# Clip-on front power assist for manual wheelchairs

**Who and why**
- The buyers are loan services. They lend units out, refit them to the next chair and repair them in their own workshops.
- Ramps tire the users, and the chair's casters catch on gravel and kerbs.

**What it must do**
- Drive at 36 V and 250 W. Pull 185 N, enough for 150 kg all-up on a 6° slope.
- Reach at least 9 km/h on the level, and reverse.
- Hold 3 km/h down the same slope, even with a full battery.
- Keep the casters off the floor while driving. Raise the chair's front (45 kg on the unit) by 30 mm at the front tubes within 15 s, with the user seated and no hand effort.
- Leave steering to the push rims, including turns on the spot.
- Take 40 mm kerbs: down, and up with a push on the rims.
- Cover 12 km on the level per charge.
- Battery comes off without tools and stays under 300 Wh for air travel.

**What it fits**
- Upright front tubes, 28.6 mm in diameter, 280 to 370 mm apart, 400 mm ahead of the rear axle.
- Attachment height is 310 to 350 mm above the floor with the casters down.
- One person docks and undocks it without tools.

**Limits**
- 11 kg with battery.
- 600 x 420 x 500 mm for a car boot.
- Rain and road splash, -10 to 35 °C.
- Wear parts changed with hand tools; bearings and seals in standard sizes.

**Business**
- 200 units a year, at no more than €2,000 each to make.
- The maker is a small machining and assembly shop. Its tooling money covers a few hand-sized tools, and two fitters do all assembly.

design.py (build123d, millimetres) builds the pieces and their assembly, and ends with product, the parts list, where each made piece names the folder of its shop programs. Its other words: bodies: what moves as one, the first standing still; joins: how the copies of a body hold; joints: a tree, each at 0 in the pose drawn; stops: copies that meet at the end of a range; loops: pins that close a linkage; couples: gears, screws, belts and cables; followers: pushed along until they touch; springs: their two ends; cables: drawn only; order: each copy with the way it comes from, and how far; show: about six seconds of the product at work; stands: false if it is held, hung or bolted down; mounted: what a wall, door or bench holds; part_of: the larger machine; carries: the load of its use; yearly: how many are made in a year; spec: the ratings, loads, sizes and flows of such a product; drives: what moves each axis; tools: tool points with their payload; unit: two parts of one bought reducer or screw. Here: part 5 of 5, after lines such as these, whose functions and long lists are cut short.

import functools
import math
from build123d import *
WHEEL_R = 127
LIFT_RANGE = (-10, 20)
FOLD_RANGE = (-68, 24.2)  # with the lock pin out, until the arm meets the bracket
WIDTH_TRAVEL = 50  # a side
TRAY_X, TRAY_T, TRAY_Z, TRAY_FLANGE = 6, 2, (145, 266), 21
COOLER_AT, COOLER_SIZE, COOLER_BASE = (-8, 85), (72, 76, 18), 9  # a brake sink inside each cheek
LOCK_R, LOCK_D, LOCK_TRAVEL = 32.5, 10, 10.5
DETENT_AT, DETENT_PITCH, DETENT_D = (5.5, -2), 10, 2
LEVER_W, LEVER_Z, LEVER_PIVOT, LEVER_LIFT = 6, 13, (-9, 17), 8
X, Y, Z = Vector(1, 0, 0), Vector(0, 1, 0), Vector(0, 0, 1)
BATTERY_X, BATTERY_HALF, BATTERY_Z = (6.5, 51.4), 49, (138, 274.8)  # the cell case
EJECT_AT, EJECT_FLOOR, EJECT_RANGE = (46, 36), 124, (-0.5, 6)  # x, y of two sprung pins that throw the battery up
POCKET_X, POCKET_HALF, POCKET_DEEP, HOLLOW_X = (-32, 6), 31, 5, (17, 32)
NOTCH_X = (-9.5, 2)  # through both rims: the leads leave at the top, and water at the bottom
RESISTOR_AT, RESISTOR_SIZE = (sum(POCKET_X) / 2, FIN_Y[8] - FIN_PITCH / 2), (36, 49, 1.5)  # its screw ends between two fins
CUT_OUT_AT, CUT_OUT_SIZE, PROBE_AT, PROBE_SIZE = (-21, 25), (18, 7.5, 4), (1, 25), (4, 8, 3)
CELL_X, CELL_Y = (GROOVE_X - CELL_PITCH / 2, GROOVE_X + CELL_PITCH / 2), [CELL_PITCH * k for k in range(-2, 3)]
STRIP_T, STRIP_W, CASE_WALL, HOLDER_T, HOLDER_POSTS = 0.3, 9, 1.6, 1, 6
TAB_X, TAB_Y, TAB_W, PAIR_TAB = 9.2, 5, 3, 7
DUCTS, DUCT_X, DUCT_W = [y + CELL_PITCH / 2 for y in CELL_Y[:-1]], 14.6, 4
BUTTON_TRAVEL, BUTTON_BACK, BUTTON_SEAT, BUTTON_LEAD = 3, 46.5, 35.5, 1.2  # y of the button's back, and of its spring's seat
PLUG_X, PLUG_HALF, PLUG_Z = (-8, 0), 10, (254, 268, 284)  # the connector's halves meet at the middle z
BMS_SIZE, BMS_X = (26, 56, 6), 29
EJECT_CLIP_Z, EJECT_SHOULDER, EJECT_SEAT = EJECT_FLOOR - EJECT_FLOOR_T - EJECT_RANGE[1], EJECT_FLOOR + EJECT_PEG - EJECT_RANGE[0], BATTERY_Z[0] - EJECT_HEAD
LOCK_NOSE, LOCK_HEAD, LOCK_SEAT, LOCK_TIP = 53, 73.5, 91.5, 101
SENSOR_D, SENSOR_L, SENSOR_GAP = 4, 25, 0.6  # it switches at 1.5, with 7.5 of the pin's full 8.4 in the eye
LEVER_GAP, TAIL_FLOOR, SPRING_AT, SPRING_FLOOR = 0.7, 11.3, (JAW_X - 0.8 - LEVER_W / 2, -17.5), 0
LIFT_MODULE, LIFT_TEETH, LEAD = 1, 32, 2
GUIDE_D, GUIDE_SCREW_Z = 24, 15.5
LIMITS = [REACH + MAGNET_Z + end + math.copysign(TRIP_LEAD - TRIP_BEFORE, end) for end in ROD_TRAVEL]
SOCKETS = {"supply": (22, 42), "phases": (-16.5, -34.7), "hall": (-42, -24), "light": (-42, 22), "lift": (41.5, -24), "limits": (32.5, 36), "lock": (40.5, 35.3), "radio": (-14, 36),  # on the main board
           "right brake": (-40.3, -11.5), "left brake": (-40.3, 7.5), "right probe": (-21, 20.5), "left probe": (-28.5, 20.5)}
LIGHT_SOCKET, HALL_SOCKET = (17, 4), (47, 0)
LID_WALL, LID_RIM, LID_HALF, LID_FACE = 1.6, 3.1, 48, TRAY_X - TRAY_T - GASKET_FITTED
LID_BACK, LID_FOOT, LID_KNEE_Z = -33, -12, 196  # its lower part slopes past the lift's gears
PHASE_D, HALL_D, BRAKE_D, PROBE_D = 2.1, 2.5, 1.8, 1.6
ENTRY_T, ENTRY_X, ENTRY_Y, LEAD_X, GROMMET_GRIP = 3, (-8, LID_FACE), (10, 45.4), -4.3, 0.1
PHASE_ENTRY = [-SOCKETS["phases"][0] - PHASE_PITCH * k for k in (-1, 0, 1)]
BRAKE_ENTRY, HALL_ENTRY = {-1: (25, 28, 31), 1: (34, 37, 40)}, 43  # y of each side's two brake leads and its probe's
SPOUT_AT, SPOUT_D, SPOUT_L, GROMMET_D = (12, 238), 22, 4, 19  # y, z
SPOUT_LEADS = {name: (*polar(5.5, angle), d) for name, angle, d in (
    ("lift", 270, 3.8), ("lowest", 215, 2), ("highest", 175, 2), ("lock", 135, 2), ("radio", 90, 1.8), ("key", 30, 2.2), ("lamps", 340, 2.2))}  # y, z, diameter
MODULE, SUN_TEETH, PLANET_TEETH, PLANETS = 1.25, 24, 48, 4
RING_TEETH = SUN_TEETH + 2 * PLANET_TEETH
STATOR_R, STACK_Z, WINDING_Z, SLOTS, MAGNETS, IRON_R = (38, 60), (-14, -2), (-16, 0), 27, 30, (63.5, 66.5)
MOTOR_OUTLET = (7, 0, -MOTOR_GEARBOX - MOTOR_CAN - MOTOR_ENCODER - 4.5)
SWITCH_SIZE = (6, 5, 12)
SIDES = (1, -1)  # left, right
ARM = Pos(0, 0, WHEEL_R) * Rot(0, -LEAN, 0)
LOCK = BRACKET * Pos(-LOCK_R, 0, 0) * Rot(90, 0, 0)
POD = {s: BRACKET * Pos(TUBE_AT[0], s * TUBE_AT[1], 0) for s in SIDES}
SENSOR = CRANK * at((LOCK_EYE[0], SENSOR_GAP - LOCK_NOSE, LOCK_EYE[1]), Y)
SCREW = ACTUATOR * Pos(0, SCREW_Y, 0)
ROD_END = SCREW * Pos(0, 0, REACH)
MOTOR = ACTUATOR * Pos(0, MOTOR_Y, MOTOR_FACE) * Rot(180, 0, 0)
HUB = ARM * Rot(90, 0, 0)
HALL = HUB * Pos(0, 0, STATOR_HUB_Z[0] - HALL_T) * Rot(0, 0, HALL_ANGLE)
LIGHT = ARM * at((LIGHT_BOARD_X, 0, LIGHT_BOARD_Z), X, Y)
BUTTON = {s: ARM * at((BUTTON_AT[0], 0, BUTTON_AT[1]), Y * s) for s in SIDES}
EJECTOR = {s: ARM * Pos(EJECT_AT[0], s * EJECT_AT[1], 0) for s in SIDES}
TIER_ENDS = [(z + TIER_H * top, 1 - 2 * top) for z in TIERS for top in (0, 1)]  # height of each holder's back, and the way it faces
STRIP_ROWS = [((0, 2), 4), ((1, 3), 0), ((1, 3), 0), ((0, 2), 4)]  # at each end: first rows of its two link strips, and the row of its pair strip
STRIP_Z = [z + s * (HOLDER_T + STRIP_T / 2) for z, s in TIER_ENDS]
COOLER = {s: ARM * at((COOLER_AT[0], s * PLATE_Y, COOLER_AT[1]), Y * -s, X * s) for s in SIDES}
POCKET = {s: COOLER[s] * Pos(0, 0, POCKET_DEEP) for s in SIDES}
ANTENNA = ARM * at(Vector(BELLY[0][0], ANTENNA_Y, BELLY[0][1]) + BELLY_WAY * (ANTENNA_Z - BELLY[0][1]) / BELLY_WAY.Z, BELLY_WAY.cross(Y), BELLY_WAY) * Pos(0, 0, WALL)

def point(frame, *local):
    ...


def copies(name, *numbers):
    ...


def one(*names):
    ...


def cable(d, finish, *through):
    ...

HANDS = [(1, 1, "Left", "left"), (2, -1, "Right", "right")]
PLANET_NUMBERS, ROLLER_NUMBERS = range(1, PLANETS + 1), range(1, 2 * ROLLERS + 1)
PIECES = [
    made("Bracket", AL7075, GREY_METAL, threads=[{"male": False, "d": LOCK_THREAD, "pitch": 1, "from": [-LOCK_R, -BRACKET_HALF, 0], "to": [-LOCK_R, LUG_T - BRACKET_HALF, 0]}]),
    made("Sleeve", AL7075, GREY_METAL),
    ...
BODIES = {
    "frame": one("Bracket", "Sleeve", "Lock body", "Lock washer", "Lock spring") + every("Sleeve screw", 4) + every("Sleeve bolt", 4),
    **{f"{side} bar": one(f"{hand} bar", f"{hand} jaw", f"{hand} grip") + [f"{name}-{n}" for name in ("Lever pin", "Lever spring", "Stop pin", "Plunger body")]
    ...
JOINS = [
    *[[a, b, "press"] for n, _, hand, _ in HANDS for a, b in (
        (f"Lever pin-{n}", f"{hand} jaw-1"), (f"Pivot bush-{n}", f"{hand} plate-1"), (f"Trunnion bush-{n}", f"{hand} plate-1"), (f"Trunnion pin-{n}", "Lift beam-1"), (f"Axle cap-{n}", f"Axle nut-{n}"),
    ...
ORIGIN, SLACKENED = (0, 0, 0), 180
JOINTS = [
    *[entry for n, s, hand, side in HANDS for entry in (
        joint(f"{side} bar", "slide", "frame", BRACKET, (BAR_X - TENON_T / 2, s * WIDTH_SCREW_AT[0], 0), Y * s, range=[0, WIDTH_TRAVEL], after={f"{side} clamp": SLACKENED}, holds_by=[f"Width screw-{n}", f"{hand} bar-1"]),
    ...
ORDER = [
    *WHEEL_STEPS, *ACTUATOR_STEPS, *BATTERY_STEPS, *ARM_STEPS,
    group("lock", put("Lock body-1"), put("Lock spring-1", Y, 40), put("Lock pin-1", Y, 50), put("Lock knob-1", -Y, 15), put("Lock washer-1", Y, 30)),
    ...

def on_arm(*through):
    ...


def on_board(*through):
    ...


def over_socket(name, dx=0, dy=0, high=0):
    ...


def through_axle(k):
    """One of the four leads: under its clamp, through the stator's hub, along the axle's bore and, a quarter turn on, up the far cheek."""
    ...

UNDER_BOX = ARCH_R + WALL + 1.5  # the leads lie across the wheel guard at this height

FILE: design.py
def from_below(y):
    return on_arm(*[((LEAD_X, y, z), Z) for z in (TRAY_Z[0], TRAY_Z[0] + LID_RIM)])


def from_behind(name):
    y, z, _ = SPOUT_LEADS[name]
    return on_arm(*[((x, SPOUT_AT[0] + y, SPOUT_AT[1] + z), X) for x in (LID_BACK - SPOUT_L, LID_BACK + LID_WALL)])


def spout_lead(name, finish, outside, inside):
    return cable(SPOUT_LEADS[name][2], finish, *outside, *from_behind(name), *inside)


def phase_lead(k):
    x, y = 0.4 + 2.3 * k, PHASE_ENTRY[k]
    return cable(PHASE_D, ("yellow rubber", "green rubber", "blue rubber")[k], ("lift", HUB, (4 * (k - 1), 50, WINDING_Z[0]), (0, -1, -0.5)), *through_axle(k),
                 *on_arm(((x, 39, UNDER_BOX), -Y), ((x, y + 9, UNDER_BOX), -Y)), *from_below(y), *on_board(((-y, SOCKETS["phases"][1] - 1, -LEAD_X), Y)))


def brake_lead(s, k):
    """From the cut-out (0), the resistor (1) or the thermistor (2), out of the sink's top, and into the box."""
    side, x, y, z = "left" if s > 0 else "right", NOTCH_X[0] + 2 + 3.5 * k, BRAKE_ENTRY[s][k], POCKET_DEEP / 2
    start = (((CUT_OUT_AT[0] + CUT_OUT_SIZE[0] / 2, CUT_OUT_AT[1], z), X), ((x, RESISTOR_AT[1] + RESISTOR_SIZE[1] / 2 - 4, POCKET_DEEP - RESISTOR_SIZE[2]), (0, 1, -0.4)), ((PROBE_AT[0], PROBE_AT[1] + PROBE_SIZE[1] / 2, z + 1), Y))[k]
    lane = COOLER_AT[0] + s * x
    under = [((lane + 1.5, y + 8, UNDER_BOX - 1), (0.2, -1, 1))] if s > 0 else [((-7.5 - 2.5 * k, run, UNDER_BOX), Y) for run in (-39, y - 10)]
    climb = on_board(((-y, -40, 9 + 3 * (s > 0)), (0, 1, 0.3)))
    plug = [*on_board(((-y + 6, 6, 16), Y)), over_socket(f"{side} probe", high=8), over_socket(f"{side} probe")] if k == 2 else [
        *on_board(((-y - 2 * (s < 0), SOCKETS[f"{side} brake"][1] - 10, 21 + 2 * k), (-0.3, 1, 0.2))), over_socket(f"{side} brake", dy=4 * k - 2, high=14), over_socket(f"{side} brake", dy=4 * k - 2)]
    return cable(PROBE_D if k == 2 else BRAKE_D, "black rubber" if k == 2 else "white rubber", *[("lift", COOLER[s], *p) for p in (start, ((x, COOLER_SIZE[1] / 2, z), Y))], *on_arm(*under), *from_below(y), *climb, *plug)


def in_battery(*through):
    return [("battery", ARM, p, heading) for p, heading in through]


def tap_lead(d, colour, end, y, duct, x, aside):
    """From the tab at y of one end of a tier, round the duct's wall and up the duct, to its own pad on the protection board."""
    z, s, top, lane = STRIP_Z[end], TIER_ENDS[end][1], BATTERY_Z[1], DUCTS[duct] + aside
    clear, wide, pad = z + s * (HOLDER_POSTS + 0.5), abs(lane - y), 0.75 * DUCTS[duct] + 3.5 * aside + (sum(DUCT_ROWS) / 2 - x) * (0.5 + 0.4 * d)
    turn = [((TAB_X + 1, y + 0.6 * (lane - y), clear + wide), (0, lane - y, wide)), ((x, lane, clear + 2 * wide), Z)] if s > 0 else [((TAB_X + 1, (y + lane) / 2, clear - wide / 2), (0, lane - y, 0)), ((x, lane, clear), Z)]
    return cable(d, colour, *in_battery(((TAB_X + 1, y, z), Z * s), ((TAB_X + 1, y, clear), Z * s), *turn, ((x, lane, top), Z), ((BMS_X - 9, pad, top + 4), (1, 0, -0.5))))


PAIR_TAB_Y = CELL_Y[-1] + 2 + PAIR_TAB / 2
DUCT_ROWS = (TAB_X + 0.9, DUCT_X - 1.5)

# Rails: 36 V 15 A from the cells, through the protection board, the battery plug, fuse F1 and the main switch Q7 and Q8 to both bridges;
#   12 V 0.5 A from converter U1 to the gate drivers, the phase relays and the lock's sensor; 3.3 V 0.5 A from U2 to the processor, Hall sensors, lamps, limit switches and the lift's encoder;
#   3.3 V at 40 uA from U9, before the switch, to the key's latch U10, which is all that stays on.
# Power key and stop: J5, latch U10. It opens the main switch and, through gate U16, shuts the gate drivers without the processor; so does watchdog U11 when it resets a processor that hangs.
# Phase relays K1 and K2: their resting contacts short the hub motor's phases. The 12 V holds them open, through gate U16.
#   A turning motor can feed the rails without a battery, so under 28 V the processor shuts the bridge and lets them close.
# Hub motor: bridge Q1 to Q6 with a two-way shunt in each leg, plug J2, three phase leads. Its Hall sensors and thermistor: processor, J3, Hall cable.
#   On the remote's stop or loss of radio it brakes to a stand. It stops driving at a tenth of the charge, which is kept for lowering the chair.
# Brake: what a full battery won't take goes through chopper Q10, J8 and J9 into the two resistors, 6.5 A each through its own cut-out: 570 W from 43.9 V, and 47.5 V at the motor's peak.
#   The processor reads the chopper's gate and the sinks' thermistors (J10, J11).
# Lift motor (24 V by pulses, 2.1 A at most) and encoder: bridge U6 with its shunt, processor, J4, six-core cable. Its two limit switches: processor, J7, three cores each.
# Lock sensor: processor, J12, three cores. Until it sees the pin home, the unit neither raises the chair nor drives.
# Lamps: processor, J5, two leads of three cores. Radio: U8, coaxial lead, antenna.
CABLES = [
    *[phase_lead(k) for k in range(3)],
    cable(HALL_D, "grey rubber", ("lift", HALL, (*HALL_SOCKET, 0), (-0.5, 0.2, -1)), ("lift", HUB, (28, 30, -26), (-0.85, 0.5, 0.1)), ("lift", HUB, (12, 42, -21), (-1, 0, 0.15)), *through_axle(3),
          *from_below(HALL_ENTRY), *on_board(((-HALL_ENTRY, -43, 9), (0, 1, 0.9)), ((-HALL_ENTRY, -32, 17), Y)), over_socket("hall", high=8), over_socket("hall")),
    *[cable(2.6, colour, *on_arm(((PLUG_X[0], -dx, PLUG_Z[0] + 4), -X), ((-19, -2 - dx, PLUG_Z[0] + 3), (-1, -0.5, -0.2)), ((-27, -13 - dx, PLUG_Z[0] - 2 + dx), (0, -1, -0.6))), over_socket("supply", dx, high=17),
            over_socket("supply", dx)) for dx, colour in ((-2.5, "red rubber"), (2.5, "black rubber"))],
    *[brake_lead(s, k) for s in SIDES for k in range(3)],

    *[cable(BRAKE_D, "white rubber", ("lift", POCKET[s], (CUT_OUT_AT[0] + CUT_OUT_SIZE[0] / 2, CUT_OUT_AT[1] - 2.2, -2.5), X), ("lift", POCKET[s], (-8, RESISTOR_AT[1] + RESISTOR_SIZE[1] / 2 - 4, -RESISTOR_SIZE[2]), (0, -1, 0.4)))
      for s in SIDES],  # from the cut-out to its resistor
    spout_lead("lift", "black rubber", [("actuator", MOTOR, (9.5, 0, MOTOR_OUTLET[2] + 2.2), X), *on_arm(((-66, 19, 275), (1, 0, -0.3)), ((-54, 15, 254), -Z))],
               [*on_board(((-6, 16, 20), (0.5, -1, 0)), ((28, -14, 22), (1, -0.4, 0))), over_socket("lift", high=10), over_socket("lift")]),
    *[spout_lead(name, "grey rubber", [("actuator", SCREW, (SWITCH_SIZE[0] / 2, -GUIDE_D / 2 - 2.5, z + 3), X), *on_arm(((-51, -24, 232 + 10 * k), (0.1, 1, 1 - k)), ((-48, -6, 235 + 4 * k), Y))],
                 [*on_board(((8, 30 + 3 * k, 24), X)), over_socket("limits", dy=6 * k - 3, high=10), over_socket("limits", dy=6 * k - 3)]) for k, (name, z) in enumerate(zip(("lowest", "highest"), LIMITS))],
    spout_lead("lock", "black rubber", [("release", SENSOR, (0, 0, SENSOR_L), Z), *on_arm(((-83, 0, 306), (0, 0.5, -1)), ((-66, 4, 280), (1, 0, -0.8)), ((-49, 6, 256), -Z))],
               [*on_board(((8, 37, 25), X), ((30, 39, 22), (1, 0, -0.3))), over_socket("lock", high=10), over_socket("lock")]),
    spout_lead("radio", "grey rubber", [("lift", ANTENNA, (0, 0, 0.3), (-0.5, 0, 1)), *on_arm(((-98, -31, 234), (0.6, -0.4, 0.7)), ((-78, -35, 252), (1, 0, 0.3)), ((-56, -20, 252), (0.5, 1, 0)), ((-44, 4, 247), (0.1, 1, -0.3)))],
               [over_socket("radio", 5, 6, 8), over_socket("radio", 5, 6)]),
    *[spout_lead(name, colour, [("lift", LIGHT, (LIGHT_SOCKET[0] - 4 * dz, LIGHT_SOCKET[1], -0.6), (1, -0.2, -0.2)), *on_arm(
        ((53, 37, 217 + dz), (0, 1, -0.3)), ((49.6, 47, 214.5 + dz), (-1, 1, -0.1)), ((40, 51, 214 + dz), -X), ((-12, 51, 214 + dz), -X), ((-33, 51, 230 + dz), (-1, 0, 0.8)), ((-46, 34, 238 + 2 * dz), -Y))],
        [*on_board(((-30, 28 + 2 * dz, 22), (-1, -0.4, -0.2))), over_socket("light", dy=2 * dz, high=10), over_socket("light", dy=2 * dz)]) for name, dz, colour in (("lamps", -1.3, "grey rubber"), ("key", 1.3, "black rubber"))],
    tap_lead(2.6, "black rubber", 0, PAIR_TAB_Y, 3, DUCT_ROWS[1], 0.6), tap_lead(2.6, "red rubber", 3, PAIR_TAB_Y, 3, DUCT_ROWS[0], 0.6),
    cable(2.6, "blue rubber", *in_battery(*[((TAB_X + 1.2, -PAIR_TAB_Y, z), Z) for z in STRIP_Z[1:3]])),  # from tier to tier
    *[tap_lead(0.9, "white rubber", end, DUCTS[duct] + TAB_Y * TIER_ENDS[end][1], duct, DUCT_ROWS[end in (0, 1)], -1.4)  # a balance lead from each joint of the string
      for end, (links, _) in enumerate(STRIP_ROWS) for duct in links],
    tap_lead(0.9, "white rubber", 2, -PAIR_TAB_Y, 0, sum(DUCT_ROWS) / 2, 1),
    *[cable(2.6, colour, *in_battery(((22, y, 280), (-0.6, 0, 1)), ((8, y, 287.5), (-1, 0, 0)), ((sum(PLUG_X) / 2, y, PLUG_Z[2]), (-1, 0, -1)))) for y, colour in ((4.5, "red rubber"), (-4.5, "black rubber"))],
]

product = {
    "name": "Wheelchair power assist",
    "yearly": 200,
    "part_of": "manual wheelchair",
    "stands": False,
    "mounted": one("Left block", "Right block"),
    "pieces": {name: entry for piece in PIECES for name, entry in piece.items()},
    "bodies": BODIES,
    "joins": JOINS,
    "joints": JOINTS,
    "stops": [
        *[{"joint": name, "at": end, "between": pair} for n, _, hand, side in HANDS for name, end, pair in (
            (f"{side} bar", 0, ["Sleeve-1", f"Stop pin-{n}"]), (f"{side} bar", WIDTH_TRAVEL, ["Sleeve-1", f"Stop pin-{n}"]),
            (f"{side} lever", 0, one(f"{hand} lever", f"{hand} jaw")), (f"{side} lever", LEVER_LIFT, one(f"{hand} lever", f"{hand} jaw")), (f"{side} dock", 0, one(f"{hand} block", f"{hand} jaw")),
            *[(f"{side} button", end, [f"Battery button-{n}", f"Button pin-{n}"]) for end in (0, BUTTON_TRAVEL)],
            *[(f"{side} ejector", end, [f"Eject {name}-{n}", "Front cover-1"]) for end, name in zip(EJECT_RANGE, ("pin", "clip"))],
            (f"{side} clamp", 0, [f"Width screw-{n}", f"{hand} bar-1"]))],
        {"joint": "lock", "at": 0, "between": one("Lock knob", "Lock body")},
        {"joint": "lock", "at": LOCK_TRAVEL, "between": one("Lock pin", "Lock body")},
        *[{"joint": "release", "at": end, "between": ["Left cover-1", other]} for end, other in zip(FOLD_RANGE, ("Sleeve screw-4", "Bracket-1"))],
        *[{"joint": "lift", "at": end, "between": one("Right plate", "Crank")} for end in LIFT_RANGE],
        {"joint": "battery", "at": 0, "between": one("Battery case", "Front cover")},
    ],
    "loops": [{"between": ["rod", "release"], "at": point(ROD_END, *ORIGIN), "axis": [0, 1, 0]}],
    "couples": [
        {"follows": "lead screw", "drive": "rod", "ratio": -360 / LEAD, "between": one("Lead screw", "Lead nut"), "unit": True},
        {"follows": "lift motor", "drive": "lead screw", "ratio": -1, "between": copies("Lift gear", 2, 1)},
        *[{"follows": f"planet {n}", "drive": "wheel", "ratio": RING_TEETH / PLANET_TEETH, "between": [f"Planet-{n}", "Ring gear-1"]} for n in PLANET_NUMBERS],
        {"follows": "rotor", "drive": "planet 1", "ratio": -PLANET_TEETH / SUN_TEETH, "between": one("Sun", "Planet")},
    ],
    "followers": [entry for n, _, _, side in HANDS for entry in (
        {"joint": f"{side} detent", "between": [f"Plunger ball-{n}", "Sleeve-1"], "toward": -1}, {"joint": f"{side} ejector", "between": [f"Eject pin-{n}", "Battery case-1"], "toward": 1})],
    "springs": [
        {"copy": "Lock spring-1", "from": ["frame", point(LOCK, 0, 0, LOCK_SEAT)], "to": ["lock", point(LOCK, 0, 0, LOCK_HEAD)]},
        *[spring for n, s, _, side in HANDS for spring in (
            {"copy": f"Lever spring-{n}", "from": [f"{side} bar", point(POD[s], SPRING_AT[0], s * SPRING_AT[1], SPRING_FLOOR)], "to": [f"{side} lever", point(POD[s], SPRING_AT[0], s * SPRING_AT[1], LEVER_Z)]},
            {"copy": f"Button spring-{n}", "from": ["battery", point(BUTTON[s], 0, 0, BUTTON_SEAT)], "to": [f"{side} button", point(BUTTON[s], 0, 0, BUTTON_BACK)]},
            {"copy": f"Eject spring-{n}", "from": ["lift", point(EJECTOR[s], 0, 0, EJECT_FLOOR)], "to": [f"{side} ejector", point(EJECTOR[s], 0, 0, EJECT_SEAT)]})],
    ],
    "drives": [
        {"joint": "wheel", "by": one("Stator stack", "Magnet ring"), "rated": 22, "peak": 38, "speed": 1254, "brake": False},  # 5:1 at 95%
        {"joint": "lift", "by": one("Lift gearbox", "Lift motor shaft"), "rated": 145, "peak": 181, "speed": 2.8, "brake": False},  # the screw, at 36%, locks itself
    ],
    "tools": [{"on": "Axle-1", "at": [0, 0, WHEEL_R], "payload_kg": 45}],  # the chair's front; the floor pushes it up into the wheel
    "cables": CABLES,
    "order": ORDER,
    "show": [
        {"move": {"left clamp": SLACKENED, "right clamp": SLACKENED}, "seconds": 0.2},
        {"move": {"left bar": WIDTH_TRAVEL - DETENT_PITCH, "right bar": WIDTH_TRAVEL - DETENT_PITCH}, "seconds": 0.8},
        {"move": {"left clamp": 0, "right clamp": 0}, "seconds": 0.2},
        {"light": True, "seconds": 0.4},
        {"move": {"lift": LIFT_RANGE[1] - 2, "wheel": -30}, "seconds": 1.8},
        {"move": {"wheel": 690}, "seconds": 2.2, "steady": True},
        {"move": {"lift": 0, "wheel": 720}, "seconds": 1.2},
    ],
    "carries": [{"on": ["Axle-1"], "newtons": 440, "way": [0, 0, 1]}],
    "spec": {"grams": 8800, "volts": 36, "watts": 250,
             "loads": [{"on": "Axle-1", "newtons": 185, "way": [1, 0, 0]}]},  # the pull on a slope of 6 degrees
}
